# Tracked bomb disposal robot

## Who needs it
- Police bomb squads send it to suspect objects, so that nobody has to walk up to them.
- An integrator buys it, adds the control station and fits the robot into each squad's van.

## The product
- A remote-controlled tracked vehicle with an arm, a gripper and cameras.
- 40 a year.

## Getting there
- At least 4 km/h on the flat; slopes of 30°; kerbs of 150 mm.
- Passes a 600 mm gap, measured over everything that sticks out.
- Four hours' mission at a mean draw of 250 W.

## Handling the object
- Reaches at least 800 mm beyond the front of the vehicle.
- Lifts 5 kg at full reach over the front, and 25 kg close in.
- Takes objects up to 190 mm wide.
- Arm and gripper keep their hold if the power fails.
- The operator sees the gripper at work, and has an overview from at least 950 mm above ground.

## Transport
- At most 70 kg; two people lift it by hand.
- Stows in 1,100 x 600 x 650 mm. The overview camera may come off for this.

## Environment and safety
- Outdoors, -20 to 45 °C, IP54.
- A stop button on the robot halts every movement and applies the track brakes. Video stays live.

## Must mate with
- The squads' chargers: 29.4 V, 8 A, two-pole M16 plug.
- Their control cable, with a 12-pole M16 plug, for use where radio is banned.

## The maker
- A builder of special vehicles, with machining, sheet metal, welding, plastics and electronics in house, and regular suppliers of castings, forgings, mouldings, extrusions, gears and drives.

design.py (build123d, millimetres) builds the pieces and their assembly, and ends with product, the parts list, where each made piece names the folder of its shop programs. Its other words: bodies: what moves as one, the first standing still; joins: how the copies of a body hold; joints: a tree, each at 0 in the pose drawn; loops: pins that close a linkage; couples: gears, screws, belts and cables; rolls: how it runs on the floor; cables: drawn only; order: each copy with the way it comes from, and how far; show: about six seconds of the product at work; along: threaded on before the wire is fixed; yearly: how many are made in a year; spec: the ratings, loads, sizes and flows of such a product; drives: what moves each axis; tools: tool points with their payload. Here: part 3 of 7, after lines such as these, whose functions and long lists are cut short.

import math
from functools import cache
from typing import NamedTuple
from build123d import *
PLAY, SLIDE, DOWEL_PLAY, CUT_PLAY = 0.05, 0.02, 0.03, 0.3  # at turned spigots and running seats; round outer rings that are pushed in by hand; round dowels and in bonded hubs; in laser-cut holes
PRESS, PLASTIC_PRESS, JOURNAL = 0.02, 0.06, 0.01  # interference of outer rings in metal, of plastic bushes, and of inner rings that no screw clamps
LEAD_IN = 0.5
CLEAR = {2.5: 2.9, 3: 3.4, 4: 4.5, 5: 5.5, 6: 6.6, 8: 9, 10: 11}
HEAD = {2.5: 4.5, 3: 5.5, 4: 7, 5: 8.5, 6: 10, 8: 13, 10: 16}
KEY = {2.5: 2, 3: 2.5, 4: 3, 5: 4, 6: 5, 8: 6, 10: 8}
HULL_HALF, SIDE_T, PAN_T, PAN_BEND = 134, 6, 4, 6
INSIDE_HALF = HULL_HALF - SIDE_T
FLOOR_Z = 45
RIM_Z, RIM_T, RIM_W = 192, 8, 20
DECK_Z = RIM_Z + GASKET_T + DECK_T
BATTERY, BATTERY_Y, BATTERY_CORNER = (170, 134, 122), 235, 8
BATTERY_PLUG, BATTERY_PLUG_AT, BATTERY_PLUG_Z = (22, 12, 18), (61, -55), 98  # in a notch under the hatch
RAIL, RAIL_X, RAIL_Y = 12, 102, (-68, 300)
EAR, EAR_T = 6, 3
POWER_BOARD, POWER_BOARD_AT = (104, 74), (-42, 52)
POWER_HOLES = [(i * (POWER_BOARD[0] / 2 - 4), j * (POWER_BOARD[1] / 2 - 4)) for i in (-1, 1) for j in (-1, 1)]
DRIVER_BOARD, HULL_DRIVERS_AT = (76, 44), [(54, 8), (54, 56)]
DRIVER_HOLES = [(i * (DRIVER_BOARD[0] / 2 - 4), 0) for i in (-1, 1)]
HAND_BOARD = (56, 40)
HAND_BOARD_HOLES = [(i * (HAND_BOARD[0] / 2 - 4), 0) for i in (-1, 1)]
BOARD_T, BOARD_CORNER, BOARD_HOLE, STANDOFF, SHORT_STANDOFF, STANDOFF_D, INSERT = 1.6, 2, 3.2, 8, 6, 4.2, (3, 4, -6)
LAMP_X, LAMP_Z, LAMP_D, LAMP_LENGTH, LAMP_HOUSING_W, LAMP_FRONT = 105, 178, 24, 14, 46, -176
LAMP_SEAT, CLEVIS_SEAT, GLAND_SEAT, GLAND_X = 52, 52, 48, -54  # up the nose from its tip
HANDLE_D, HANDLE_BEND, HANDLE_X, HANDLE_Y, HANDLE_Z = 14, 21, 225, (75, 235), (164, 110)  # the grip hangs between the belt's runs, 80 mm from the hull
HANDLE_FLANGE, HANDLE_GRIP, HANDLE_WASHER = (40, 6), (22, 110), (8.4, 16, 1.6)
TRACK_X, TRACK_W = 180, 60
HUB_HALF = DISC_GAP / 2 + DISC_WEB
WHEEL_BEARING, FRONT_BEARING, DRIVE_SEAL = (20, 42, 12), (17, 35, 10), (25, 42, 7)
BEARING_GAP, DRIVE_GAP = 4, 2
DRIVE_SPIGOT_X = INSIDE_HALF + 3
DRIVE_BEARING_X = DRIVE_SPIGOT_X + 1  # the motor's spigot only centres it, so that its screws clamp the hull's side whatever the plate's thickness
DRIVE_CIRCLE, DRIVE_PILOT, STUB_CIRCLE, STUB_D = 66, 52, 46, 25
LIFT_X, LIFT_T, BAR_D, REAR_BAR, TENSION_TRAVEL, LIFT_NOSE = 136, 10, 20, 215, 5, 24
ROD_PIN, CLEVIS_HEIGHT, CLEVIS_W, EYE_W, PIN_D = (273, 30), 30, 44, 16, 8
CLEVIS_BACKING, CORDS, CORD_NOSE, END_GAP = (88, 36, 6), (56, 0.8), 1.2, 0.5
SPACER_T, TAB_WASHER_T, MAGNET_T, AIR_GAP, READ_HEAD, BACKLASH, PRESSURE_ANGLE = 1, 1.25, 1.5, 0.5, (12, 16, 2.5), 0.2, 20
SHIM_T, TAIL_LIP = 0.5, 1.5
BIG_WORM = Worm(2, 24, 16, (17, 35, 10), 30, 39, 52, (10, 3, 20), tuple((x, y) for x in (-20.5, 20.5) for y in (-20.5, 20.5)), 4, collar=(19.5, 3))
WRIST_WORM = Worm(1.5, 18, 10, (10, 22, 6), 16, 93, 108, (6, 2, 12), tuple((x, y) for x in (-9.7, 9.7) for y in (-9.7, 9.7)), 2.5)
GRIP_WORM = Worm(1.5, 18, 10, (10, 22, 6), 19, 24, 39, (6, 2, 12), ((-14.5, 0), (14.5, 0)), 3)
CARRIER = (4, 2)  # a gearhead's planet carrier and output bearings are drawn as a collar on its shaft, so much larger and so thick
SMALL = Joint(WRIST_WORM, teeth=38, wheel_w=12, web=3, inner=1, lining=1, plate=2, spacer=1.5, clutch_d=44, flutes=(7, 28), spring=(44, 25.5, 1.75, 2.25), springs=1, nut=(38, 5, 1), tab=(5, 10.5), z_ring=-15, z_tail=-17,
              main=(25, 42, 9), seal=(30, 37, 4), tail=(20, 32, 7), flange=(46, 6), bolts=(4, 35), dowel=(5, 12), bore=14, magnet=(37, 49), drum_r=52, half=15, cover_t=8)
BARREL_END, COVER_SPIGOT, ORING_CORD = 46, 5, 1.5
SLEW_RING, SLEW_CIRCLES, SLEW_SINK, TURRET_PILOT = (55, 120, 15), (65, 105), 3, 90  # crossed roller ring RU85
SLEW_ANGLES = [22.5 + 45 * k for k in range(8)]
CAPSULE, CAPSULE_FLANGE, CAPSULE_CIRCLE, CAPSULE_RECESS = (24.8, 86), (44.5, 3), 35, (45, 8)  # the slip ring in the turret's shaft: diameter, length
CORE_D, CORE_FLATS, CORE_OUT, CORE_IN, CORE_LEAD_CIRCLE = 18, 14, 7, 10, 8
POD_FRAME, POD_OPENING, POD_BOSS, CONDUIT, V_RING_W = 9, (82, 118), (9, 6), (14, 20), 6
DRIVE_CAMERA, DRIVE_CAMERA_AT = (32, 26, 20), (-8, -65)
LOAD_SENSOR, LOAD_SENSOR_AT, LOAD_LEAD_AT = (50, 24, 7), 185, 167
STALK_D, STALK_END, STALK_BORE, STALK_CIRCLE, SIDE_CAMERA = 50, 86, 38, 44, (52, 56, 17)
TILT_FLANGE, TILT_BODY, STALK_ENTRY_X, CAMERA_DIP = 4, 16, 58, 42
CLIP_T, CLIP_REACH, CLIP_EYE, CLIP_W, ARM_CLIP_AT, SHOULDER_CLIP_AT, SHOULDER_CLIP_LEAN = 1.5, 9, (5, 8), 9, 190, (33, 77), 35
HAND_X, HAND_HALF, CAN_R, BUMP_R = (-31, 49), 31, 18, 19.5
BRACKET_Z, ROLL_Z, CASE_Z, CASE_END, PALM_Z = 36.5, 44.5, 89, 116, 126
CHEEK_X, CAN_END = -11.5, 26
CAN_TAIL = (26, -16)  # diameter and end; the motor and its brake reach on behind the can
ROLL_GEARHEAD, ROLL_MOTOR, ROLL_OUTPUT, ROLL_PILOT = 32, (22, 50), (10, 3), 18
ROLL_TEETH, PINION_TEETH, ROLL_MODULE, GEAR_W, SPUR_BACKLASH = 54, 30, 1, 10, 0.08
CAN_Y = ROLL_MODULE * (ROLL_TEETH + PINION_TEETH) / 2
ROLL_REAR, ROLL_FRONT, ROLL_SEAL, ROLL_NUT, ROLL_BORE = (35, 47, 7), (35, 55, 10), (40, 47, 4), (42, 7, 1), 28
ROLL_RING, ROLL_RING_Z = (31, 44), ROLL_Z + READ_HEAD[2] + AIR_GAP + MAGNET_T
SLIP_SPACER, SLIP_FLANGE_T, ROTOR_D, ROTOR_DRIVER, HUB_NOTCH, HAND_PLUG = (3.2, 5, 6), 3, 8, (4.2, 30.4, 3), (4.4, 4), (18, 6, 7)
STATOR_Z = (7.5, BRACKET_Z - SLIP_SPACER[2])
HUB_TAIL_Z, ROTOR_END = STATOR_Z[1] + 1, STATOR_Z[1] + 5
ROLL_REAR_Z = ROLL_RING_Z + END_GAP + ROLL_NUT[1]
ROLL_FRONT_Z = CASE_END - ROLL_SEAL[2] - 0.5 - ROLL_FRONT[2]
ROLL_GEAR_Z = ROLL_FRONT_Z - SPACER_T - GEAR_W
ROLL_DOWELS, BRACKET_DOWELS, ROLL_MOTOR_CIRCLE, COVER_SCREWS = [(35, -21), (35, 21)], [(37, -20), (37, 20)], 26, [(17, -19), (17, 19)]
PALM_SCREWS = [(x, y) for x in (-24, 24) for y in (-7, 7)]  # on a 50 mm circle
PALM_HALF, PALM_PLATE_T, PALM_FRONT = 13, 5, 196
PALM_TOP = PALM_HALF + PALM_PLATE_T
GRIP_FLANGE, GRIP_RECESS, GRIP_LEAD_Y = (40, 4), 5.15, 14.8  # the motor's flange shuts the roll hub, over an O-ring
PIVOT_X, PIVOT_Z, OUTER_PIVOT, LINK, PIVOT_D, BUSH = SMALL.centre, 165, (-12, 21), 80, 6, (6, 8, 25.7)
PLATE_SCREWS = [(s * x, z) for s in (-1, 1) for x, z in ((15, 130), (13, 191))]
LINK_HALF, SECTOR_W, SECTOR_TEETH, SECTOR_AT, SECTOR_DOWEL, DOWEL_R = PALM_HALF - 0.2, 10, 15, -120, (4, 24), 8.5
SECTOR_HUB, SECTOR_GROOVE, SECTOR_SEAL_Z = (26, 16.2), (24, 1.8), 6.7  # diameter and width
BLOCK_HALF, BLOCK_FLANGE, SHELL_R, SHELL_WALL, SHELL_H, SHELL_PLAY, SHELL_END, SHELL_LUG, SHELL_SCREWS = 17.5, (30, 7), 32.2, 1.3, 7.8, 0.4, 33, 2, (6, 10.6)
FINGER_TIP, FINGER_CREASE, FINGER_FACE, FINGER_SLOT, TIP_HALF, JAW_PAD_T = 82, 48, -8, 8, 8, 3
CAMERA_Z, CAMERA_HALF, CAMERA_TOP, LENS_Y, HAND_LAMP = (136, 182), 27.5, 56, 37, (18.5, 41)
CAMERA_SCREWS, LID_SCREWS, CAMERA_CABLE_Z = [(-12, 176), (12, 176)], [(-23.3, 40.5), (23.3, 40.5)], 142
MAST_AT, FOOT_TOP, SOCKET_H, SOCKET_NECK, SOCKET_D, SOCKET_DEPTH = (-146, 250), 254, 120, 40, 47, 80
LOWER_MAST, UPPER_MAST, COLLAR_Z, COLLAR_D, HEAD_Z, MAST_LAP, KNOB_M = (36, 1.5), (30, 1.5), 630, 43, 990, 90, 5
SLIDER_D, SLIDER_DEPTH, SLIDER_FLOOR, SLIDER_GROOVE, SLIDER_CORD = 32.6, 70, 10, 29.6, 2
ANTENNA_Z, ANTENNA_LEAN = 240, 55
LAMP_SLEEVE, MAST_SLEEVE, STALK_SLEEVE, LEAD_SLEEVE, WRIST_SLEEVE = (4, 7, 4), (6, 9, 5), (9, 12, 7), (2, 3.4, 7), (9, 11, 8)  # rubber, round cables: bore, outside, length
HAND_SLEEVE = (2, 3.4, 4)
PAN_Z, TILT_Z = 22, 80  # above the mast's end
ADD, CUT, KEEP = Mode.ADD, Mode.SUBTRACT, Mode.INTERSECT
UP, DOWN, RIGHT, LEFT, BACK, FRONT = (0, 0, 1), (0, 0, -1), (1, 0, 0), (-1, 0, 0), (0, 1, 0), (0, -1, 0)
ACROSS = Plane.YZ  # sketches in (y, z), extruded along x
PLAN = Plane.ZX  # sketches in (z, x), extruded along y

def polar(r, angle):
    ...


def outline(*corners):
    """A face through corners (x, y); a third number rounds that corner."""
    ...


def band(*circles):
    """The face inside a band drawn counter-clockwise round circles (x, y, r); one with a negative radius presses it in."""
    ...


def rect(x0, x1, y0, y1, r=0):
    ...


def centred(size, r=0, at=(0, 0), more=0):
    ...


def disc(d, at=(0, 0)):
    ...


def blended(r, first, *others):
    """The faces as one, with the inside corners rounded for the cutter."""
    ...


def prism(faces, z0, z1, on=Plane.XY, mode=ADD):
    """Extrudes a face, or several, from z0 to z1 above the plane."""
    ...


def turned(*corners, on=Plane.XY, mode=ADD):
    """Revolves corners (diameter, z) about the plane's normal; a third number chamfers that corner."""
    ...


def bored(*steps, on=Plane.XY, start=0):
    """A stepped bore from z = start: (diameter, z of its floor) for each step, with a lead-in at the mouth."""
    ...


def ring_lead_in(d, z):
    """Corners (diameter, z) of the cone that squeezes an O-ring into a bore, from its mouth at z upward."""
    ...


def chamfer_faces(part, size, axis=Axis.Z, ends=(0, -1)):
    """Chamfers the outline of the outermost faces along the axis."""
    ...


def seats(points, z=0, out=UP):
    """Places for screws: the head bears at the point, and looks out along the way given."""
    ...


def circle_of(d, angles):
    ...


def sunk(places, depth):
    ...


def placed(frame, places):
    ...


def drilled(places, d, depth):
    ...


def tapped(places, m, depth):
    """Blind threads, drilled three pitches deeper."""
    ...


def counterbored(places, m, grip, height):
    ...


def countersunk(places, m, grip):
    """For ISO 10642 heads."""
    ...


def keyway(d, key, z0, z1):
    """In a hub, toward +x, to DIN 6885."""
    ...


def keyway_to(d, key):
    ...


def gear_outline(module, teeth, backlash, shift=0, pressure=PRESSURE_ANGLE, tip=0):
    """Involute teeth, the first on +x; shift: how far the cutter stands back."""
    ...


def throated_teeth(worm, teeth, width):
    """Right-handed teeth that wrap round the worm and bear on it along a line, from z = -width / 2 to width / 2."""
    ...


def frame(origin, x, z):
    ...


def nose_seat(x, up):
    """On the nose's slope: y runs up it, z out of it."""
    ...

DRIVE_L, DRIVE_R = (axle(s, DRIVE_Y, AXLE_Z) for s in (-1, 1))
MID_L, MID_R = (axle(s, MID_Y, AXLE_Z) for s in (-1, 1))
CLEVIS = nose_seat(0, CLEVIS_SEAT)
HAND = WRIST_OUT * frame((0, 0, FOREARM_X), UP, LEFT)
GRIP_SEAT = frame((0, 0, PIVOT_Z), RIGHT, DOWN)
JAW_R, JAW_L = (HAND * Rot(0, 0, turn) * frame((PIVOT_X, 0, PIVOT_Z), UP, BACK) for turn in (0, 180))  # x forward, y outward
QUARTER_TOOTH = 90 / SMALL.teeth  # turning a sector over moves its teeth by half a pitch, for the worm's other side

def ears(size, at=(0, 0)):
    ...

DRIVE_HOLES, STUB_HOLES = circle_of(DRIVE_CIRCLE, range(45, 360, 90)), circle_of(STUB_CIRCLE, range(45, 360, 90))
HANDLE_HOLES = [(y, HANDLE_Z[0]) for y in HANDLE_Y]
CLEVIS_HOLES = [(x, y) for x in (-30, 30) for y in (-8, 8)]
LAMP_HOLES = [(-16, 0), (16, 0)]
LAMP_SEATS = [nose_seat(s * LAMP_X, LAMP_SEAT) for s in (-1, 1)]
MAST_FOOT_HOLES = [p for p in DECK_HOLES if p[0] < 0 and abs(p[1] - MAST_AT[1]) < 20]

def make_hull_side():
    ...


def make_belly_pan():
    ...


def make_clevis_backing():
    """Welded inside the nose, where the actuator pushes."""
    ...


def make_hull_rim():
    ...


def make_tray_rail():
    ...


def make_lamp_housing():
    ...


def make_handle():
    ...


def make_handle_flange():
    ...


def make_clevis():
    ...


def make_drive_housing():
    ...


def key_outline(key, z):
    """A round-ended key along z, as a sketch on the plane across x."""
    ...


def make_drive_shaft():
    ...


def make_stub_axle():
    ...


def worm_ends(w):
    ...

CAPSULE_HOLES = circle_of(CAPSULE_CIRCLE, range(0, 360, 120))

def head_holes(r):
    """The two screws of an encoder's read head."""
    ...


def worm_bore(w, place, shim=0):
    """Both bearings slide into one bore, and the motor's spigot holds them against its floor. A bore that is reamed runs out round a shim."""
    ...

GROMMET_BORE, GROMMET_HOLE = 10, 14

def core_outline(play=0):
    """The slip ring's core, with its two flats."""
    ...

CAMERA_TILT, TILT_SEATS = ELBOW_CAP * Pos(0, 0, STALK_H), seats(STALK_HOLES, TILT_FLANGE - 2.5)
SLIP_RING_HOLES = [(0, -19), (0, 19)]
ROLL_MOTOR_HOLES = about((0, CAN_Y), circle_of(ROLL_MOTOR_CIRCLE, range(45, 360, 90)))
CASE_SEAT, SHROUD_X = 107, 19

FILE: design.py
ROLL_KEY = (4, 4, 10)


@cache
def make_roll_hub():
    """Open at its tail, where the hand's plug is reached and two notches drive the slip ring."""
    d, shoulder, recess = ROLL_FRONT[0], ROLL_FRONT_Z + ROLL_FRONT[2], GRIP_FLANGE[0] + 0.1
    with BuildPart() as hub:
        turned((ROLL_BORE, HUB_TAIL_Z, 0.3), (ROLL_RING[0] - DOWEL_PLAY, HUB_TAIL_Z, 0.3), (ROLL_RING[0] - DOWEL_PLAY, ROLL_RING_Z), (d, ROLL_RING_Z, 0.7), (d, shoulder),
               (ROLL_SEAL[0], shoulder, LEAD_IN), (ROLL_SEAL[0], CASE_END + 1), (60, CASE_END + 1), (60, PALM_Z, LEAD_IN),
               (recess, PALM_Z, LEAD_IN), (recess, PALM_Z - GRIP_RECESS), (34, PALM_Z - GRIP_RECESS), (34, CASE_END - 2), (ROLL_BORE, CASE_END - 2, LEAD_IN))
        prism(Rot(0, 0, 90) * key_outline(ROLL_KEY, -ROLL_GEAR_Z - GEAR_W / 2), d / 2 - 2.3, d, PLAN, CUT)
        prism(centred((HUB_NOTCH[0], d)), HUB_TAIL_Z, HUB_TAIL_Z + HUB_NOTCH[1], mode=CUT)
        drilled(seats(PALM_SCREWS, PALM_Z), 5, PALM_Z - CASE_END - 1)
    return hub.part


@cache
def make_rotor_driver():
    """Rubber: it grips the slip ring's rotor and lies loose in the hub's notches, so that no side load reaches the capsule."""
    with BuildPart() as driver:
        prism(blended(3, disc(ROTOR_D + 7), centred(ROTOR_DRIVER, 0.5)), 0, ROTOR_DRIVER[2])
        prism(disc(ROTOR_D - 0.3), 0, ROTOR_DRIVER[2], mode=CUT)
    return driver.part


@cache
def make_roll_sleeve():
    d, z = ROLL_REAR[0], ROLL_REAR_Z + ROLL_REAR[2]
    with BuildPart() as sleeve:
        turned((d + 0.1, z, 0.3), (d + 3.7, z), (d + 3.7, ROLL_GEAR_Z), (d + 0.1, ROLL_GEAR_Z, 0.3))
    return sleeve.part


def spur_gear(teeth, bore, key):
    with BuildPart() as gear:
        prism(gear_outline(ROLL_MODULE, teeth, SPUR_BACKLASH), 0, GEAR_W)
        bored((bore + PLAY, 0), start=GEAR_W)
        keyway(bore, key, 0, GEAR_W)
    return gear.part


@cache
def make_roll_gear():
    return spur_gear(ROLL_TEETH, ROLL_FRONT[0], ROLL_KEY[0])


@cache
def make_roll_pinion():
    return spur_gear(PINION_TEETH, *ROLL_OUTPUT)


@cache
def make_wrist_shroud():
    """Covers the slip ring and the cables, and ends the roll motor's can."""
    side = lambda r: outline((-r - 4.5, BRACKET_Z), (-r - 4.5, -r, r), (r, -r, r), (r, BRACKET_Z))
    (tail, end), can = CAN_TAIL, Plane((0, CAN_Y, 0), x_dir=BACK, z_dir=UP)
    with BuildPart() as shroud:
        prism(side(25), CHEEK_X, SHROUD_X, ACROSS)
        chamfer_faces(shroud, 1.5, Axis.X, (-1,))
        turned((0, end), (tail, end, 1.5), (tail, CAN_END - 5), (2 * CAN_R, CAN_END), (2 * CAN_R, BRACKET_Z), (0, BRACKET_Z), on=can)
        prism(rect(CHEEK_X, SHROUD_X - 1.5, 20, CAN_Y), CAN_END, BRACKET_Z)
        prism(rect(-6, 6, 20, CAN_Y), -6, CAN_END)
        prism(rect(-30, CHEEK_X, 0, HAND_HALF + 0.3), end, BRACKET_Z, mode=CUT)
        prism(side(22.5), CHEEK_X, SHROUD_X - 2.5, ACROSS, CUT)
        prism(disc(ROLL_MOTOR[0] + 0.6, (0, CAN_Y)), end + 2, BRACKET_Z, mode=CUT)
        prism(rect(-3.5, 3.5, 15, CAN_Y), -3.5, BRACKET_Z, mode=CUT)
        prism([disc(8, (y, z)) for z, y in COVER_SCREWS], CHEEK_X, SHROUD_X - 2, ACROSS)
        drilled(seats([(SHROUD_X, y, z) for z, y in COVER_SCREWS], out=RIGHT), CLEAR[3], SHROUD_X - CHEEK_X)
    return shroud.part


# ================================================================ gripper
PALM_PIVOTS = [(s * (PIVOT_X + y), PIVOT_Z + x) for s in (-1, 1) for x, y in ((0, 0), OUTER_PIVOT)]
PALM_SEAT = PALM_Z + 3

SECTOR_DOWELS, FORK_HALF, FORK_CORNER, INNER_FORK, OUTER_FORK = circle_of(2 * DOWEL_R, (SECTOR_AT - 90, SECTOR_AT + 90)), SECTOR_HUB[1] / 2 + PLAY, 3.2, 35, 53
SECTOR_SLOTS = [(12.5, 141, 189), (6, 146.5, 183.5)]  # floor, back, front
SHELL_SEATS = seats([(s * SHELL_SCREWS[0], BLOCK_HALF - PIVOT_X + SHELL_LUG, SHELL_SCREWS[1]) for s in (-1, 1)], out=BACK)
SHELL_BORE, SHELL_FLOOR = SECTOR_HUB[0] + SHELL_PLAY, SECTOR_W / 2 + SHELL_PLAY
SHELL_LEAD_IN = ring_lead_in(SHELL_BORE, SHELL_FLOOR)
SHELLS = [jaw * Rot(0, turn, 0) for jaw in (JAW_R, JAW_L) for turn in (0, 180)]


def on_palm(points, y):
    """Seats at (x, z), on a face above or below the palm's middle."""
    return seats([(x, y, z) for x, z in points], out=BACK if y > 0 else FRONT)


@cache
def make_palm_block():
    flange, front = BLOCK_FLANGE[0], PALM_Z + BLOCK_FLANGE[1]
    half = [(PALM_Z, flange, 0), (front, flange, 0), (front, BLOCK_HALF, 3.2), (PALM_FRONT, BLOCK_HALF, 2)]
    with BuildPart() as block:
        prism(outline(*half, *[(z, -x, r) for z, x, r in half[::-1]]), -PALM_HALF, PALM_HALF, PLAN)
        for floor, back, front in SECTOR_SLOTS:
            for x0, x1 in ((floor, PIVOT_X), (-PIVOT_X, -floor)):
                prism(rect(-SECTOR_W / 2 - 1, SECTOR_W / 2 + 1, back, front, 3.2), x0, x1, ACROSS, CUT)
        worm_bore(GRIP_WORM, GRIP_SEAT)
        counterbored(seats(PALM_SCREWS, PALM_SEAT), 5, PALM_SEAT - PALM_Z, PIVOT_Z - PALM_SEAT)
        tapped([HAND.inverse() * shell * p for shell in SHELLS for p in sunk(SHELL_SEATS, SHELL_LUG)], 2.5, 7.5)
        tapped(on_palm(PLATE_SCREWS, PALM_HALF) + on_palm(PLATE_SCREWS, -PALM_HALF), 4, 6.2)
    return block.part


def palm_plate(y0, y1):
    half = [(PALM_Z, 29, 2), (134, 31, 8), (149, 68, 5), (161, 66, 5), (PALM_FRONT + 1, 19, 4)]
    prism(outline(*half, *[(z, -x, r) for z, x, r in half[::-1]]), y0, y1, PLAN)


@cache
def make_top_plate():
    with BuildPart() as plate:
        palm_plate(PALM_HALF, PALM_TOP)
        chamfer_faces(plate, 0.8, Axis.Y, (-1,))
        prism(band((PALM_Z - 5, 0, 3.5), (CAMERA_CABLE_Z, 0, 3.5)), PALM_HALF, PALM_TOP - 1.5, PLAN, CUT)  # the camera's lead runs under the plate
        drilled(on_palm([(0, CAMERA_CABLE_Z)], PALM_TOP), 6.5, PALM_PLATE_T)
        drilled(on_palm(PLATE_SCREWS, PALM_TOP), CLEAR[4], PALM_PLATE_T)
        drilled(on_palm(PALM_PIVOTS, PALM_TOP), PIVOT_D + PLAY, PALM_PLATE_T)
        countersunk(seats([(x, PALM_HALF, z) for x, z in CAMERA_SCREWS], out=FRONT), 4, PALM_PLATE_T)
    return plate.part


@cache
def make_bottom_plate():
    with BuildPart() as plate:
        palm_plate(-PALM_TOP, -PALM_HALF)
        chamfer_faces(plate, 0.8, Axis.Y, (0,))
        drilled(on_palm(PLATE_SCREWS, -PALM_TOP), CLEAR[4], PALM_PLATE_T)
        drilled(on_palm(PALM_PIVOTS, -PALM_TOP), 5, PALM_PLATE_T)
    return plate.part


@cache
def sector():
    """Cut from a whole wheel; its hubs come out through the covers, with an O-ring each."""
    half, (d, width), (groove, w) = 180 * SECTOR_TEETH / SMALL.teeth, SECTOR_HUB, SECTOR_GROOVE
    end = [(d, SECTOR_SEAL_Z - w / 2), (groove, SECTOR_SEAL_Z - w / 2), (groove, SECTOR_SEAL_Z + w / 2), (d, SECTOR_SEAL_Z + w / 2), (d, width / 2), (0, width / 2)]
    with BuildPart() as part:
        add(throated_teeth(GRIP_WORM, SMALL.teeth, SECTOR_W))
        prism(outline((0, 0), polar(40, -half), polar(60, 0), polar(40, half)), -SECTOR_W, SECTOR_W, mode=KEEP)
        turned(*end, *[(x, -z) for x, z in end[::-1]], on=Plane.XY.rotated((0, 0, 180)))
        drilled(seats([(0, 0)], width / 2), BUSH[1], width)
        drilled(seats([polar(DOWEL_R, s * 90 - QUARTER_TOOTH) for s in (-1, 1)], width / 2), SECTOR_DOWEL[0], width)
    return part.part


def shell_plan(r, apex, corner):
    """What a sector sweeps, with a margin; it runs on into the palm."""
    x, y = polar(2 * r, SHELL_END)
    face = disc(2 * r).cut(outline((0, apex), (x, y + apex), (-x, y + apex))).face()
    return face.fillet_2d(corner, face.vertices().group_by(Axis.Y)[-1])


@cache
def make_sector_cover():
    """Two of these shut a sector and its grease in, against the side of the palm block. The wall round the hub clears the O-ring as far as the bore's lead-in."""
    mouth, relief, lug = BLOCK_HALF - PIVOT_X, SHELL_LEAD_IN[0][0], SHELL_SCREWS[0] + 3
    with BuildPart() as shell:
        prism(blended(5.5, shell_plan(SHELL_R, 4.1, 3.5), disc(SHELL_BORE + 3.6)), 0, SHELL_H)
        prism(rect(-SHELL_R, SHELL_R, -2 * SHELL_R, mouth), 0, SHELL_H, mode=CUT)
        prism(shell_plan(SHELL_R - SHELL_WALL, 2.5, 2.2), 0, SHELL_FLOOR, mode=CUT)
        prism(rect(-lug, lug, mouth, mouth + SHELL_LUG), SHELL_H, LINK_HALF)
        turned((0, 0), (relief, 0), *SHELL_LEAD_IN, (SHELL_BORE, SHELL_H), (0, SHELL_H), mode=CUT)
        drilled(SHELL_SEATS, 2.7, SHELL_LUG)
    return shell.part


def link_fork(end):
    """It straddles the sector's covers."""
    prism(rect(-FORK_HALF, FORK_HALF, -30, end, FORK_CORNER), -30, 30, PLAN, CUT)


@cache
def make_inner_link():
    with BuildPart() as link:
        prism(band((*SECTOR_DOWELS[0], 4.5), (0, -3, 8), (19, -8.3, 4), (40, -37.3, -30), (LINK, 0, 6.5)), -LINK_HALF, LINK_HALF)
        chamfer_faces(link, 0.8)
        link_fork(INNER_FORK)
        drilled(seats([(0, 0), (LINK, 0)], LINK_HALF), BUSH[1], 2 * LINK_HALF)
        drilled(seats(SECTOR_DOWELS, LINK_HALF), SECTOR_DOWEL[0], 2 * LINK_HALF)
    return link.part


@cache
def make_outer_link():
    with BuildPart() as link:
        prism(band((0, 0, 6), (LINK, 0, 6)), -LINK_HALF, LINK_HALF)
        chamfer_faces(link, 0.8)
        link_fork(OUTER_FORK)
        drilled(seats([(0, 0), (LINK, 0)], LINK_HALF), BUSH[1], 2 * LINK_HALF)
    return link.part


def finger_side(back):
    return outline((back, -PALM_TOP), (FINGER_CREASE, -PALM_TOP), (FINGER_TIP, -TIP_HALF), (FINGER_TIP, TIP_HALF), (FINGER_CREASE, PALM_TOP), (back, PALM_TOP))


def finger(top):
    """top: the side, along z, on which the pivots' heads lie."""
    heel, pivots = OUTER_PIVOT[0] - 8, [(0, 0), OUTER_PIVOT]
    with BuildPart() as part:
        prism(outline((-7, FINGER_FACE, 2), (FINGER_TIP, FINGER_FACE), (FINGER_TIP, -2), (-6, 30, 12), (heel, 30, 6), (heel, 15, 6)), -PALM_TOP, PALM_TOP)
        prism(outline((FINGER_SLOT, 0), (FINGER_TIP, -2), (36, 24, 20), (FINGER_SLOT, 28)), -TIP_HALF + 1, TIP_HALF - 1)
        prism(finger_side(heel), -40, 40, Plane.XZ, KEEP)
        prism(rect(heel, FINGER_SLOT, -40, 40), -PALM_HALF, PALM_HALF, mode=CUT)
        drilled(seats(pivots, top * PALM_TOP, (0, 0, top)), PIVOT_D, PALM_PLATE_T)
        drilled(seats(pivots, -top * PALM_HALF, (0, 0, top)), 5, PALM_PLATE_T)
    return part.part


@cache
def make_right_finger():
    return finger(1)


@cache
def make_left_finger():
    return finger(-1)


@cache
def make_jaw_pad():
    with BuildPart() as pad:
        prism(finger_side(FINGER_SLOT), 0, JAW_PAD_T)
    return pad.part


def camera_section():
    half = [(22.5, PALM_TOP, 0), (22.5, 29, 8), (CAMERA_HALF, 37, 2), (CAMERA_HALF, 44, 2), (22.5, CAMERA_TOP, 1)]
    return outline(*half, *[(-x, y, r) for x, y, r in half[::-1]])


HAND_LAMPS = [(s * HAND_LAMP[0], HAND_LAMP[1]) for s in (-1, 1)]
CAMERA_FLOOR = CAMERA_Z[1] - 12


@cache
def make_camera_box():
    back, front = CAMERA_Z
    with BuildPart() as box:
        prism(camera_section(), back, front)
        prism(outline((CAMERA_TOP, front - 9), (CAMERA_TOP, front), (CAMERA_TOP - 5, front)), -30, 30, ACROSS, CUT)
        prism(rect(-19, 19, PALM_TOP + 3, CAMERA_TOP - 4, 5.5), back, CAMERA_FLOOR, mode=CUT)
        drilled(seats([(0, LENS_Y)], front), 20.2, 2)
        drilled(seats([(0, LENS_Y)], front), 14.1, 12)
        drilled(seats(HAND_LAMPS, front), 12.1, 12.5)
        tapped(seats(LID_SCREWS, back, DOWN), 3, 7)
        tapped(seats([(x, PALM_TOP, z) for x, z in CAMERA_SCREWS], out=FRONT), 4, 8.2)
        drilled(seats([(0, PALM_TOP, CAMERA_CABLE_Z)], out=FRONT), 7, 3)
    return box.part


@cache
def make_camera_lid():
    with BuildPart() as lid:
        prism(camera_section(), 0, 2)
        drilled(seats(LID_SCREWS, 2), CLEAR[3], 2)
    return lid.part


# ================================================================ mast
FOOT_LUG, FOOT_HALF = 10, 22
SOCKET_FLOOR = SOCKET_H - SOCKET_DEPTH
ANTENNA_SEAT = frame((MAST_AT[0] - FOOT_HALF, MAST_AT[1], ANTENNA_Z), UP, LEFT)


@cache
def make_mast_foot():
    (x, y), lug = MAST_AT, DECK_Z + FOOT_LUG
    with BuildPart() as foot:
        prism(outline((-HULL_HALF, DECK_Z), (-106, DECK_Z), (-106, lug), (x + FOOT_HALF, lug), (x + FOOT_HALF, FOOT_TOP), (x - FOOT_HALF, FOOT_TOP), (x - FOOT_HALF, 228), (-HULL_HALF - 6, 215, 5), (-HULL_HALF - 6, DECK_Z + 4)),
              -y - FOOT_HALF, -y + FOOT_HALF, Plane.XZ)
        drilled(seats(MAST_FOOT_HOLES, lug), CLEAR[5], FOOT_LUG)
        tapped(seats([MAST_AT], FOOT_TOP), 10, 21)
        tapped([ANTENNA_SEAT], 6, 9.5)
    return foot.part


SOCKET_ENTRY = frame((0, -SOCKET_NECK / 2, 30), RIGHT, FRONT)
SOCKET_CLAMP, COLLAR_CLAMP = frame((0, SOCKET_D / 2, SOCKET_H - 20), RIGHT, BACK), frame((0, COLLAR_D / 2, 10), RIGHT, BACK)


@cache
def make_mast_socket():
    bore = LOWER_MAST[0] + 0.2
    with BuildPart() as socket:
        turned((CLEAR[10], 0), (SOCKET_NECK, 0, LEAD_IN), (SOCKET_NECK, 58), (SOCKET_D, 62), (SOCKET_D, SOCKET_H, 1), (bore, SOCKET_H, LEAD_IN), (bore, SOCKET_FLOOR), (20, SOCKET_FLOOR), (20, 12), (CLEAR[10], 12))
        drilled([SOCKET_CLAMP], KNOB_M, 7)
        drilled([SOCKET_ENTRY], MAST_SLEEVE[1], 12)
    return socket.part


def round_tube(size, z0, z1):
    turned((size[0] - 2 * size[1], z0), (size[0], z0), (size[0], z1), (size[0] - 2 * size[1], z1))


@cache
def make_lower_mast():
    with BuildPart() as tube:
        round_tube(LOWER_MAST, FOOT_TOP + SOCKET_FLOOR, COLLAR_Z)
    return tube.part


@cache
def make_upper_mast():
    with BuildPart() as tube:
        round_tube(UPPER_MAST, COLLAR_Z - MAST_LAP, HEAD_Z)
    return tube.part


@cache
def make_mast_slider():
    """On the upper tube's end. It stops against the collar, and its O-ring drags hard enough to carry the head when the knob is loose."""
    bore, groove = UPPER_MAST[0] + 0.15, (-6.3, -3.7)
    with BuildPart() as slider:
        turned((20, -SLIDER_FLOOR, LEAD_IN), (SLIDER_D, -SLIDER_FLOOR, LEAD_IN), (SLIDER_D, groove[0]), (SLIDER_GROOVE, groove[0]), (SLIDER_GROOVE, groove[1]), (SLIDER_D, groove[1]), (SLIDER_D, SLIDER_DEPTH),
               (bore, SLIDER_DEPTH, 0.3), (bore, 0), (20, 0))
    return slider.part


@cache
def make_mast_collar():
    lower, upper = LOWER_MAST[0] + 0.15, UPPER_MAST[0] + 0.2
    with BuildPart() as collar:
        turned((lower, -20, LEAD_IN), (COLLAR_D, -20, 1), (COLLAR_D, 20, 1), (upper, 20, LEAD_IN), (upper, 0), (lower, 0))
        drilled([COLLAR_CLAMP], KNOB_M, 7)
    return collar.part


# ================================================================ boards
def bare_board(size, holes):
    with BuildPart() as board:
        prism(centred(size, BOARD_CORNER), 0, BOARD_T)
        drilled(seats(holes, BOARD_T), BOARD_HOLE, BOARD_T)
    return board.part


@cache
def make_joint_driver():
    return bare_board(DRIVER_BOARD, DRIVER_HOLES)


@cache
def make_hand_driver():
    return bare_board(HAND_BOARD, HAND_BOARD_HOLES)


@cache
def make_power_board():
    return bare_board(POWER_BOARD, POWER_HOLES)


# ================================================================ bought parts
def hex_socket(across, top, depth):
    prism(outline(*circle_of(across / math.cos(math.pi / 6), range(0, 360, 60))), top - depth, top, mode=CUT)


@cache
def cap_screw(m, length):
    with BuildPart() as screw:
        turned((0, -length), (m, -length, 0.12 * m), (m, 0), (HEAD[m], 0), (HEAD[m], m, 0.08 * m), (0, m))
        hex_socket(KEY[m], m, 0.55 * m)
    return screw.part


@cache
def button_screw(m, length):
    with BuildPart() as screw:
        turned((0, -length), (m, -length, 0.12 * m), (m, 0), (1.9 * m, 0), (1.9 * m, 0.1 * m), (1.55 * m, 0.35 * m), (0.9 * m, 0.55 * m), (0, 0.55 * m))
        hex_socket(0.62 * m, 0.55 * m, 0.33 * m)
    return screw.part


@cache
def sunk_screw(m, length):
    with BuildPart() as screw:
        turned((0, -length), (m, -length, 0.1 * m), (m, -0.62 * m), (2.24 * m, 0), (0, 0))
        hex_socket(0.62 * m, 0, 0.4 * m)
    return screw.part


@cache
def set_screw(m, length):
    with BuildPart() as screw:
        turned((0, -length), (m, -length, 0.12 * m), (m, 0), (0, 0))
        hex_socket(m / 2, 0, m / 2)
    return screw.part


@cache
def shoulder_screw(d, length, m, thread, head, waist=0):
    with BuildPart() as screw:
        turned((0, -length - thread), (m, -length - thread, 0.5), (m, -length), (d - 0.03, -length), (d - 0.03, 0), (head[0], 0), (*head, 0.7), (0, head[1]))
        hex_socket(d / 2, head[1], min(0.6 * head[1], 3))
        if waist:
            turned((head[0], 0.35 * head[1]), (waist, 0.45 * head[1]), (waist, 0.6 * head[1]), (head[0], 0.7 * head[1]), mode=CUT)
    return screw.part


@cache
def clamp_knob():
    with BuildPart() as knob:
        turned((0, 0), (KNOB_M, 0, 0.6), (KNOB_M, 10), (12, 10), (12, 18), (26, 20), (26, 30, 2), (0, 30))
        drilled(seats(circle_of(31, range(0, 360, 72)), 30), 10, 13)
    return knob.part


@cache
def ring(bore, outside, width):
    """Spacers, washers, dowels, sleeves, bushes and inserts."""
    with BuildPart() as part:
        turned((bore, 0), (outside, 0), (outside, width), (bore, width))
    return part.part


def race(bearing):
    return bearing[0] + 0.32 * (bearing[1] - bearing[0])


def ball_row(bearing, start, play=0):
    floor, middle, half = race(bearing) - 0.7 - 3 * play, bearing[2] / 2, bearing[2] / 10 + play
    return [(start, middle - half), (floor, middle - half), (floor, middle + half), (start, middle + half)]


@cache
def inner_ring(bearing):
    with BuildPart() as part:
        turned((bearing[0], 0), (race(bearing), 0), *ball_row(bearing, race(bearing), 0.1), (race(bearing), bearing[2]), (bearing[0], bearing[2]))
    return part.part


@cache
def outer_ring(bearing):
    with BuildPart() as part:
        turned((race(bearing) + 0.5, 0), (bearing[1], 0, 0.3), (*bearing[1:], 0.3), (race(bearing) + 0.5, bearing[2]), *ball_row(bearing, race(bearing) + 0.5)[::-1])
    return part.part


@cache
def lip_seal(d, outside, width):
    with BuildPart() as seal:
        turned((outside - 2, 0), (outside, 0), (outside, width), (d + 2, width), (d, 0.4 * width), (d, 0.25 * width), (d + 1.5, 0.15 * width), (d + 3.2, width - 1), (outside - 2, width - 1))
    return seal.part


@cache
def o_ring(bore, cord=ORING_CORD):
    with BuildPart() as part:
        Torus((bore + cord) / 2, cord / 2)
    return part.part


def v_ring():
    """Drawn free: it is stretched onto the conduit, and its lip presses on the face at z = 0."""
    d, lip = CONDUIT[1] - 0.8, 0.7
    with BuildPart() as seal:
        turned((d, -V_RING_W), (d + 9, -V_RING_W), (d + 9, -3), (d + 4, -2.6), (d + 9, -0.6), (d + 9, lip), (d + 7, lip), (d, -1.2))
    return seal.part


@cache
def clinch_nut():
    with BuildPart() as nut:
        turned((3, -0.9), (STANDOFF_D, -0.9), (STANDOFF_D, 0), (6.3, 0), (6.3, 1.5), (3, 1.5))
    return nut.part


@cache
def encoder_ring(j):
    """A magnet track on a steel disc. Its hub lies between the shaft's shoulder and the tail bearing's shim, and its tongue in the shaft's slot."""
    (bore, outside), pilot, face, web, half = j.magnet, j.tail[0] + JOURNAL, j.z_ring - MAGNET_T, j.z_ring - 1, (j.slot[0] - SLIDE) / 2
    with BuildPart() as part:
        turned((pilot, j.z_ring), (outside, j.z_ring), (outside, face), (bore, face), (bore, web), (race(j.tail), web), (race(j.tail), j.z_tail + SHIM_T), (pilot, j.z_tail + SHIM_T))
        prism(rect(j.tab[1] + 0.1, j.tab[1] + 1.1, -half, half), j.z_ring, j.z_ring + 2)
    return part.part


def tail_shim(j):
    return ring(j.tail[0] + 0.1, round(race(j.tail)), SHIM_T)


@cache
def tab_washer(j):
    """DIN 5406: its inner tab lies in the shaft's slot, and an outer one is bent into a slot of the nut."""
    r = j.nut[0] / 2
    with BuildPart() as washer:
        prism([disc(2 * r - 7), *[Rot(0, 0, 360 * k / 13) * rect(0, r, -2.25, 2.25) for k in range(13)]], 0, TAB_WASHER_T)
        prism(rect(r - TAB_WASHER_T, r, -2.25, 2.25), -4, 0)
        prism(disc(j.main[0] + CUT_PLAY).cut(rect(j.tab[1], r, -j.tab[0] / 2, j.tab[0] / 2)).face(), 0, TAB_WASHER_T, mode=CUT)
    return washer.part


@cache
def lock_nut(d, nut):
    """Its working face is at z = 0."""
    with BuildPart() as part:
        turned((d, 0), (d + 3.6, 0), (d + 3.6, -0.5), (nut[0], -1.5), (nut[0], -nut[1]), (d, -nut[1]))
        prism([Rot(0, 0, a) * rect(nut[0] / 2 - 1.5, nut[0], -2.5, 2.5) for a in range(0, 360, 90)], -nut[1], 0, mode=CUT)
    return part.part


@cache
def disc_spring(j):
    """As fitted: its rim bears on the clutch plate at z = 0, its bore on the tab washer."""
    outside, d, thickness, height = j.spring
    with BuildPart() as spring:
        turned((outside, 0), (outside - 3, 0), (d + 3, thickness - height), (d, thickness - height), (d, -height), (d + 3, -height), (outside - 3, -thickness), (outside, -thickness))
    return spring.part


@cache
def read_head():
    """Its origin lies under the magnet ring's rim."""
    with BuildPart() as head:
        prism(centred(READ_HEAD, 1), 0, READ_HEAD[2])
        drilled(seats(head_holes(0), READ_HEAD[2]), CLEAR[2.5], READ_HEAD[2])
    return head.part


@cache
def parallel_key(key):
    with BuildPart() as part:
        prism(key_outline(key, 0), 0, key[1], ACROSS)
    return part.part


@cache
def flanged_bush():
    bore = STUB_D + 0.1  # E10 as fitted, so that it still turns at -20 C
    with BuildPart() as bush:
        turned((bore, -1.5), (35, -1.5), (35, 0), (STUB_D + 3 + PLASTIC_PRESS, 0), (STUB_D + 3 + PLASTIC_PRESS, LIFT_T - 0.5), (bore, LIFT_T - 0.5))
    return bush.part


@cache
def grommet(wall):
    with BuildPart() as part:
        turned((GROMMET_BORE, 2), (19, 2, 1), (19, 0), (GROMMET_HOLE, 0), (GROMMET_HOLE, -wall), (15.6, -wall), (15.6, -wall - 1.5, 1), (GROMMET_BORE, -wall - 1.5))
    return part.part


@cache
def gland():
    with BuildPart() as part:
        turned((6, -8), (12, -8), (12, 7), (16.7, 7), (16.7, 17), (12, 22), (6, 22))
        prism(outline(*circle_of(17.3, range(0, 360, 60))).cut(disc(6)).face(), 0, 3.5)
    return part.part


@cache
def slew_inner():
    with BuildPart() as part:
        turned((SLEW_RING[0], 0), (84.5, 0), (84.5, SLEW_RING[2]), (SLEW_RING[0], SLEW_RING[2]))
        drilled(seats(circle_of(SLEW_CIRCLES[0], SLEW_ANGLES), SLEW_RING[2]), 5, SLEW_RING[2])
    return part.part


SLEW_SEATS = seats(circle_of(SLEW_CIRCLES[1], SLEW_ANGLES), SLEW_RING[2] - 5)


@cache
def slew_outer():
    with BuildPart() as part:
        turned((85, 0), (SLEW_RING[1], 0, 0.6), (*SLEW_RING[1:], 0.6), (85, SLEW_RING[2]))
        counterbored(SLEW_SEATS, 5, SLEW_RING[2] - 5, 5)
    return part.part


def motor_flange_t(w):
    return {BIG_WORM: 6, WRIST_WORM: 3, GRIP_WORM: GRIP_FLANGE[1]}[w]


def carrier_room(d, floor, way):
    """A gearhead's corners round the collar that holds its output shaft in."""
    return [(0, floor), (d + CARRIER[0] + 0.2, floor), (d + CARRIER[0] + 0.2, floor + way * (CARRIER[1] + 0.4)), (d + 0.2, floor + way * (CARRIER[1] + 0.4))]


@cache
def gearmotor(w, gearhead, motor):
    """On a worm's axis; its spigot holds the near bearing's outer ring. gearhead, motor: diameter and length."""
    spigot, face, t = w.near + w.bearing[2], w.motor_face, motor_flange_t(w)
    gears, end = face + t + gearhead[1], face + t + gearhead[1] + motor[1]
    with BuildPart() as case:
        turned(*carrier_room(w.input[0], face + 6, -1), (w.input[0] + 0.2, spigot + 1), (w.bearing[1] - 5, spigot + 1), (w.bearing[1] - 5, spigot), (w.bearing[1] - 0.03, spigot, 0.3), (w.bearing[1] - 0.03, face), (gearhead[0], face),
               (gearhead[0], gears), (motor[0], gears), (motor[0], end, 2), (0, end))
        flange = centred((50, 50), 3) if w is BIG_WORM else centred((24.6, 24.6), 2.5) if w is WRIST_WORM else disc(GRIP_FLANGE[0]).cut(disc(HAND_SLEEVE[1], (0, -GRIP_LEAD_Y)))
        prism(flange.cut(disc(w.input[0] + 2 * CARRIER[0])).face(), face, face + t)
        drilled(seats(w.screws, face + t), CLEAR[w.screw_m], t)
        if w is GRIP_WORM:
            countersunk(seats(w.screws, face + t), w.screw_m, t)
    return case.part


@cache
def keyed_output(d, key, root, tip, key_z):
    """The output shaft of a gearmotor, with its key toward +x."""
    collar = root + math.copysign(CARRIER[1], tip - root)
    with BuildPart() as shaft:
        turned((0, root), (d + CARRIER[0], root), (d + CARRIER[0], collar), (d, collar), (d, tip, 0.4), (0, tip))
        prism(rect(0, keyway_to(d, key) - 0.15, 0.01 - key / 2, key / 2 - 0.01), *key_z)
    return shaft.part


def worm_output(w):
    end, d = worm_ends(w)[1], w.input[0]
    return keyed_output(d, w.input[1], w.motor_face + 5.8, end - 1.6 * d, (end - 1.5 * d + 0.3, end - 1))


@cache
def track_gearmotor():
    x = INSIDE_HALF
    with BuildPart() as case:
        turned((0, 14), (66, 14, 2), (66, 34), (76, 34), (76, 76), (72, 76), (72, x - 12), (80, x - 12), (80, x), (WHEEL_BEARING[1] - 0.03, x), (WHEEL_BEARING[1] - 0.03, DRIVE_SPIGOT_X), (35, DRIVE_SPIGOT_X),
               (35, x - 1), (12.2, x - 1), *carrier_room(12, x - 10, 1)[::-1])
        drilled(seats(DRIVE_HOLES, x), 5, 11)
    return case.part


@cache
def roll_gearmotor():
    face, gears, end, pilot, bore = CASE_Z - 4, BRACKET_Z + END_GAP, BRACKET_Z - ROLL_MOTOR[1], ROLL_PILOT - 0.03, ROLL_OUTPUT[0] + 0.2
    with BuildPart() as case:
        turned((0, end), (ROLL_MOTOR[0], end, 1), (ROLL_MOTOR[0], gears), (ROLL_GEARHEAD, gears, LEAD_IN), (ROLL_GEARHEAD, face), (pilot, face), (pilot, face + 3), (bore, face + 3), *carrier_room(ROLL_OUTPUT[0], face - 5, 1)[::-1])
        drilled(seats([(x, y - CAN_Y) for x, y in ROLL_MOTOR_HOLES], face), 3, 6)
    return case.part


@cache
def slip_ring_stator():
    (back, face), bore = STATOR_Z, ROTOR_D + 0.2
    with BuildPart() as stator:
        turned((0, back), (22, back, 1), (22, face), (bore, face), (bore, back + 8), (0, back + 8))
        prism(band((0, 0, 11.2), (*SLIP_RING_HOLES[0], 3.2), (0, 0, 11.2), (*SLIP_RING_HOLES[1], 3.2)).cut(disc(bore)).face(), face - SLIP_FLANGE_T, face)
        drilled(seats(SLIP_RING_HOLES, face), CLEAR[3], SLIP_FLANGE_T)
    return stator.part


@cache
def slip_ring_rotor():
    with BuildPart() as rotor:
        turned((0, STATOR_Z[0] + 8.2), (ROTOR_D, STATOR_Z[0] + 8.2), (ROTOR_D, ROTOR_END, LEAD_IN), (0, ROTOR_END))
    return rotor.part


@cache
def slip_ring_case():
    """The turret's: it turns with the shaft. Its leads leave the flange's face, at z = 0."""
    (d, length), (flange, t) = CAPSULE, CAPSULE_FLANGE
    with BuildPart() as case:
        turned((0, -length), (d, -length, 1), (d, -t), (flange, -t, LEAD_IN), (flange, 0), (0, 0))
        drilled(seats([(0, 0)], -length, DOWN), CORE_D + 0.2, CORE_IN + 0.2)
        drilled(seats(CAPSULE_HOLES), CLEAR[3], t)
    return case.part


@cache
def slip_ring_core():
    """It stands still with the hull; its leads leave its lower end."""
    face = -CAPSULE[1]
    with BuildPart() as core:
        prism(disc(CORE_D), face, face + CORE_IN)
        prism(core_outline(), face - CORE_OUT, face)
        chamfer_faces(core, LEAD_IN, ends=(0,))
    return core.part


@cache
def actuator_case():
    """From its eye along z; the motor lies beside the tube."""
    with BuildPart() as case:
        prism(rect(-20, 52, -17, 23, 9), 14, 44)
        chamfer_faces(case, 2)
        prism(band((0, 0, 9), (0, 16, 10)), -EYE_W / 2, EYE_W / 2, ACROSS)
        turned((0, 44), (28, 44), (28, 107, 2), (0, 107))
        turned((0, 44), (36, 44), (36, 50), (33, 50), (33, 118, 4), (0, 118), on=Plane((33, 4, 0)))
        drilled(seats([(0, 0)], 107), 18.1, 70)
        drilled(seats([(EYE_W / 2, 0, 0)], out=RIGHT), PIN_D + 0.03, EYE_W)
    return case.part


@cache
def actuator_rod():
    """From its eye back toward -z."""
    with BuildPart() as rod:
        turned((0, -88), (18, -88), (18, -21, 2), (0, -21))
        prism(band((0, 0, 9), (0, -21, 3)), -EYE_W / 2, EYE_W / 2, ACROSS)
        drilled(seats([(EYE_W / 2, 0, 0)], out=RIGHT), PIN_D + 0.03, EYE_W)
    return rod.part


@cache
def module(size, fins=0, m=3):
    """A cased unit with two ears."""
    with BuildPart() as case:
        prism(centred(size, 3), 0, size[2])
        chamfer_faces(case, 1, ends=(-1,))
        prism(band(*[(*p, EAR) for p in ears(size)]), 0, EAR_T)
        drilled(seats(ears(size), EAR_T), CLEAR[m], EAR_T)
        if fins:
            prism([centred((size[0] - 16, 3), 0, (0, 6 * (k - (fins - 1) / 2))) for k in range(fins)], size[2] - 4, size[2], mode=CUT)
    return case.part


@cache
def drive_camera():
    with BuildPart() as camera:
        add(module(DRIVE_CAMERA, m=4))
        turned((0, 2), (10, 2), (10, 3), (15, 3, 0.5), (15, 0), (0, 0), on=Plane((0, -DRIVE_CAMERA[1] / 2, DRIVE_CAMERA[2] / 2), z_dir=FRONT))
    return camera.part


@cache
def load_sensor():
    with BuildPart() as sensor:
        prism(centred(LOAD_SENSOR, 4), 0, LOAD_SENSOR[2])
        chamfer_faces(sensor, 2, ends=(-1,))
    return sensor.part


@cache
def side_camera_drive():
    """Its flange closes the stalk, and its motor lies inside."""
    pilot = STALK_BORE - PLAY
    with BuildPart() as case:
        turned((0, -TILT_BODY), (pilot, -TILT_BODY, 1), (pilot, 0), (STALK_D, 0), (STALK_D, TILT_FLANGE), (12.06, TILT_FLANGE), (12.06, -10), (0, -10))
        counterbored(TILT_SEATS, 2.5, TILT_FLANGE - 2.5, 2.5)
    return case.part

@cache
def side_camera():
    """On its drive's flange; it looks along -x."""
    with BuildPart() as camera:
        prism(centred(SIDE_CAMERA, 6), 0.2, SIDE_CAMERA[2])
        chamfer_faces(camera, 1.5, ends=(-1,))
        turned((0, 2), (9, 2), (9, 4), (13, 4, 0.5), (13, 0), (0, 0), on=Plane((-SIDE_CAMERA[0] / 2, 0, 8), z_dir=LEFT))
        prism(disc(12), -9.8 - TILT_FLANGE, 1)
    return camera.part


@cache
def cable_clip():
    """Its screw is at the origin; the cable runs along x."""
    eye = (CLIP_REACH, CLIP_EYE[1] / 2)
    with BuildPart() as clip:
        prism(rect(-CLIP_W / 2, CLIP_W / 2, -CLIP_W / 2, CLIP_REACH), 0, CLIP_T)
        prism(disc(CLIP_EYE[1], eye), -CLIP_W / 2, CLIP_W / 2, ACROSS)
        prism(disc(CLIP_EYE[0], eye), -CLIP_W / 2, CLIP_W / 2, ACROSS, CUT)
        drilled(seats([(0, 0)], CLIP_T), CLEAR[4], CLIP_T)
    return clip.part


@cache
def hand_camera():
    with BuildPart() as camera:
        prism(centred((20, 20), 1), -18, 0)
        turned((0, 0), (14, 0), (14, 9.5, 0.5), (0, 9.5))
    return camera.part


@cache
def lamp(d, length):
    """Its front is at z = 0."""
    with BuildPart() as part:
        turned((0, -length), (d, -length), (d, 0.8, 0.4), (0.8 * d, 0.8), (0.5 * d, -0.12 * d), (0.3 * d, 0), (0, 0.3))
    return part.part


@cache
def battery():
    """Its carrying strap spans a well for the hand."""
    top = BATTERY[2]
    with BuildPart() as pack:
        prism(centred(BATTERY, BATTERY_CORNER), 0, top)
        prism(centred((100, 58), 6), top - 22, top, mode=CUT)
        prism(centred((100, 18)), top - 2, top)
        prism(centred((30, 44), 3, BATTERY_PLUG_AT), BATTERY_PLUG_Z + 4, BATTERY[2], mode=CUT)
        prism(centred(BATTERY_PLUG, 3, BATTERY_PLUG_AT, -PRESS), BATTERY_PLUG_Z, BATTERY[2], mode=CUT)
    return pack.part


@cache
def block_plug(size, corner):
    with BuildPart() as part:
        prism(centred(size, corner), 0, size[2])
        chamfer_faces(part, corner / 3, ends=(-1,))
    return part.part


@cache
def panel_unit(d, below, *above):
    """Buttons, switches and plugs: a threaded neck in the panel, and the corners of what stands on it."""
    with BuildPart() as unit:
        turned((0, -below), (d, -below, 0.5), (d, 0), *above, (0, above[-1][1]))
    return unit.part


@cache
def arm_plug():
    """A right-angle plug; the cable leaves toward -x."""
    with BuildPart() as plug:
        turned((0, -7), (12, -7, 0.5), (12, 0), (17, 0), (17, 5, 0.5), (15, 5), (15, 20, 3), (0, 20))
        turned((0, 0), (13, 0), (13, 18), (10, 18), (10, 24), (14, 24, 0.5), (14, 62, 1), (9, 62), (8, 72), (0, 72), on=Plane((0, 0, 11.5), z_dir=LEFT))
    return plug.part


@cache
def antenna():
    with BuildPart() as whip:
        turned((0, -8), (6, -8, 0.5), (6, 0), (13, 0), (13, 7, 1), (0, 7))
        with Locations((0, 0, 10)):
            Sphere(6.5)
        turned((0, 0), (10, 0), (10, 30), (8, 36), (5, 135, 1), (0, 135), on=Plane((0, 0, 10), z_dir=(polar(1, ANTENNA_LEAN)[0], 0, polar(1, ANTENNA_LEAN)[1])))
    return whip.part


HEAD_CLAMP = frame((0, 22, -14), RIGHT, BACK)


@cache
def head_base():
    """The pan-tilt head, from the mast's end."""
    with BuildPart() as base:
        turned((UPPER_MAST[0] + 0.1, 0), (UPPER_MAST[0] + 0.1, -28), (44, -28, 1), (44, -4), (58, 2), (58, PAN_Z - 0.3, 1), (20.06, PAN_Z - 0.3), (20.06, 6), (0, 6), (0, 0))
        drilled([HEAD_CLAMP], 6, 8)
    return base.part


@cache
def head_yoke():
    with BuildPart() as yoke:
        turned((0, 6.2), (20, 6.2), (20, PAN_Z), (58, PAN_Z), (58, PAN_Z + 8, 1), (0, PAN_Z + 8))
        prism(rect(-42, 42, -17, 17, 4), PAN_Z + 1, PAN_Z + 8)
        for x in (-42, 29):
            prism(band((0, PAN_Z + 14, 13), (0, TILT_Z, 19)), x, x + 13, ACROSS)
        drilled(seats([(38, 0, TILT_Z)], out=RIGHT), 14.06, 76)
    return yoke.part


@cache
def head_camera():
    """About the tilt axis; it looks along -y."""
    with BuildPart() as camera:
        prism(centred((56, 50), 14), -40, 48, Plane.XZ)
        chamfer_faces(camera, 3, Axis.Y)
        turned((0, 48), (42, 48), (42, 62, 1), (36, 62), (36, 55), (0, 57), on=Plane.XZ)
        prism(disc(14), -37.8, 37.8, ACROSS)
    return camera.part


# ================================================================ assembly
if __name__ == "__main__":
    assembly = Compound(children=[
        Location() * make_belly_pan(),  # Belly pan-1
        *[p * make_tray_rail() for p in [Pos(s * RAIL_X, 0, FLOOR_Z + PAN_T) for s in (-1, 1)]],  # Tray rail
        CLEVIS * Pos(0, 0, -PAN_T - CLEVIS_BACKING[2]) * make_clevis_backing(),  # Clevis backing-1
        Pos(-HULL_HALF, 0, 0) * ACROSS.location * make_hull_side(),  # Hull side-1
        Pos(INSIDE_HALF, 0, 0) * ACROSS.location * make_hull_side(),  # Hull side-2
        Pos(0, 0, RIM_Z - RIM_T) * make_hull_rim(),  # Hull rim-1
        *[p * ring(*LAMP_SLEEVE) for p in sunk(LAMP_SEATS, PAN_T)],  # Lamp sleeve
        Pos(-LAMP_X, 0, 0) * make_lamp_housing(),  # Lamp housing-1
        frame((-LAMP_X, LAMP_FRONT, LAMP_Z), RIGHT, FRONT) * lamp(LAMP_D, LAMP_LENGTH),  # Headlamp-1
        Pos(LAMP_X, 0, 0) * make_lamp_housing(),  # Lamp housing-2
        frame((LAMP_X, LAMP_FRONT, LAMP_Z), RIGHT, FRONT) * lamp(LAMP_D, LAMP_LENGTH),  # Headlamp-2
        *[p * cap_screw(4, 12) for p in placed(LAMP_SEATS[0], seats(LAMP_HOLES, -PAN_T, DOWN))],  # Lamp screw
        *[p * cap_screw(4, 12) for p in placed(LAMP_SEATS[1], seats(LAMP_HOLES, -PAN_T, DOWN))],  # Lamp screw
        CLEVIS * make_clevis(),  # Clevis-1
        *[p * cap_screw(5, 16) for p in placed(CLEVIS, seats(CLEVIS_HOLES, 6))],  # Clevis screw
        nose_seat(GLAND_X, GLAND_SEAT) * gland(),  # Gland-1
        Pos(0, sum(HANDLE_Y), 0) * Rot(0, 0, 180) * make_handle(),  # Handle-1
        *[p * make_handle_flange() for p in seats([(-HULL_HALF, *p) for p in HANDLE_HOLES], out=LEFT)],  # Handle flange
        frame((-HANDLE_X, (sum(HANDLE_Y) - HANDLE_GRIP[1]) / 2, HANDLE_Z[1]), RIGHT, BACK) * ring(HANDLE_D + PLAY, *HANDLE_GRIP),  # Handle grip-1
        *[p * ring(*HANDLE_WASHER) for p in seats([(-INSIDE_HALF, *p) for p in HANDLE_HOLES], out=RIGHT)],  # Handle washer
        *[p * cap_screw(8, 25) for p in sunk(seats([(-INSIDE_HALF, *p) for p in HANDLE_HOLES], out=RIGHT), -HANDLE_WASHER[2])],  # Handle screw
        MID_L * make_stub_axle(),  # Stub axle-1
        *[p * cap_screw(5, 14) for p in placed(MID_L, seats(STUB_HOLES, INSIDE_HALF - 8, DOWN))],  # Stub screw
        DRIVE_L * make_drive_housing(),  # Drive housing-1
        DRIVE_L * Pos(0, 0, DRIVE_BEARING_X) * inner_ring(WHEEL_BEARING),  # Wheel bearing inner-1
        DRIVE_L * Pos(0, 0, DRIVE_BEARING_X) * outer_ring(WHEEL_BEARING),  # Wheel bearing outer-1
        DRIVE_L * Pos(0, 0, DRIVE_BEARING_X + WHEEL_BEARING[2]) * ring(WHEEL_BEARING[0] + 0.1, 26, DRIVE_GAP),  # Drive spacer-1
        DRIVE_L * Pos(0, 0, DRIVE_BEARING_X + WHEEL_BEARING[2] + DRIVE_GAP) * inner_ring(WHEEL_BEARING),  # Wheel bearing inner-2
        DRIVE_L * Pos(0, 0, DRIVE_BEARING_X + WHEEL_BEARING[2] + DRIVE_GAP) * outer_ring(WHEEL_BEARING),  # Wheel bearing outer-2
        DRIVE_L * make_drive_shaft(),  # Drive shaft-1
        DRIVE_L * Pos(0, 0, TRACK_X - HUB_HALF - 8) * ring(WHEEL_BEARING[0], DRIVE_SEAL[0], 8),  # Seal sleeve-1
        DRIVE_L * Pos(0, 0, TRACK_X - HUB_HALF - 8) * lip_seal(*DRIVE_SEAL),  # Drive seal-1
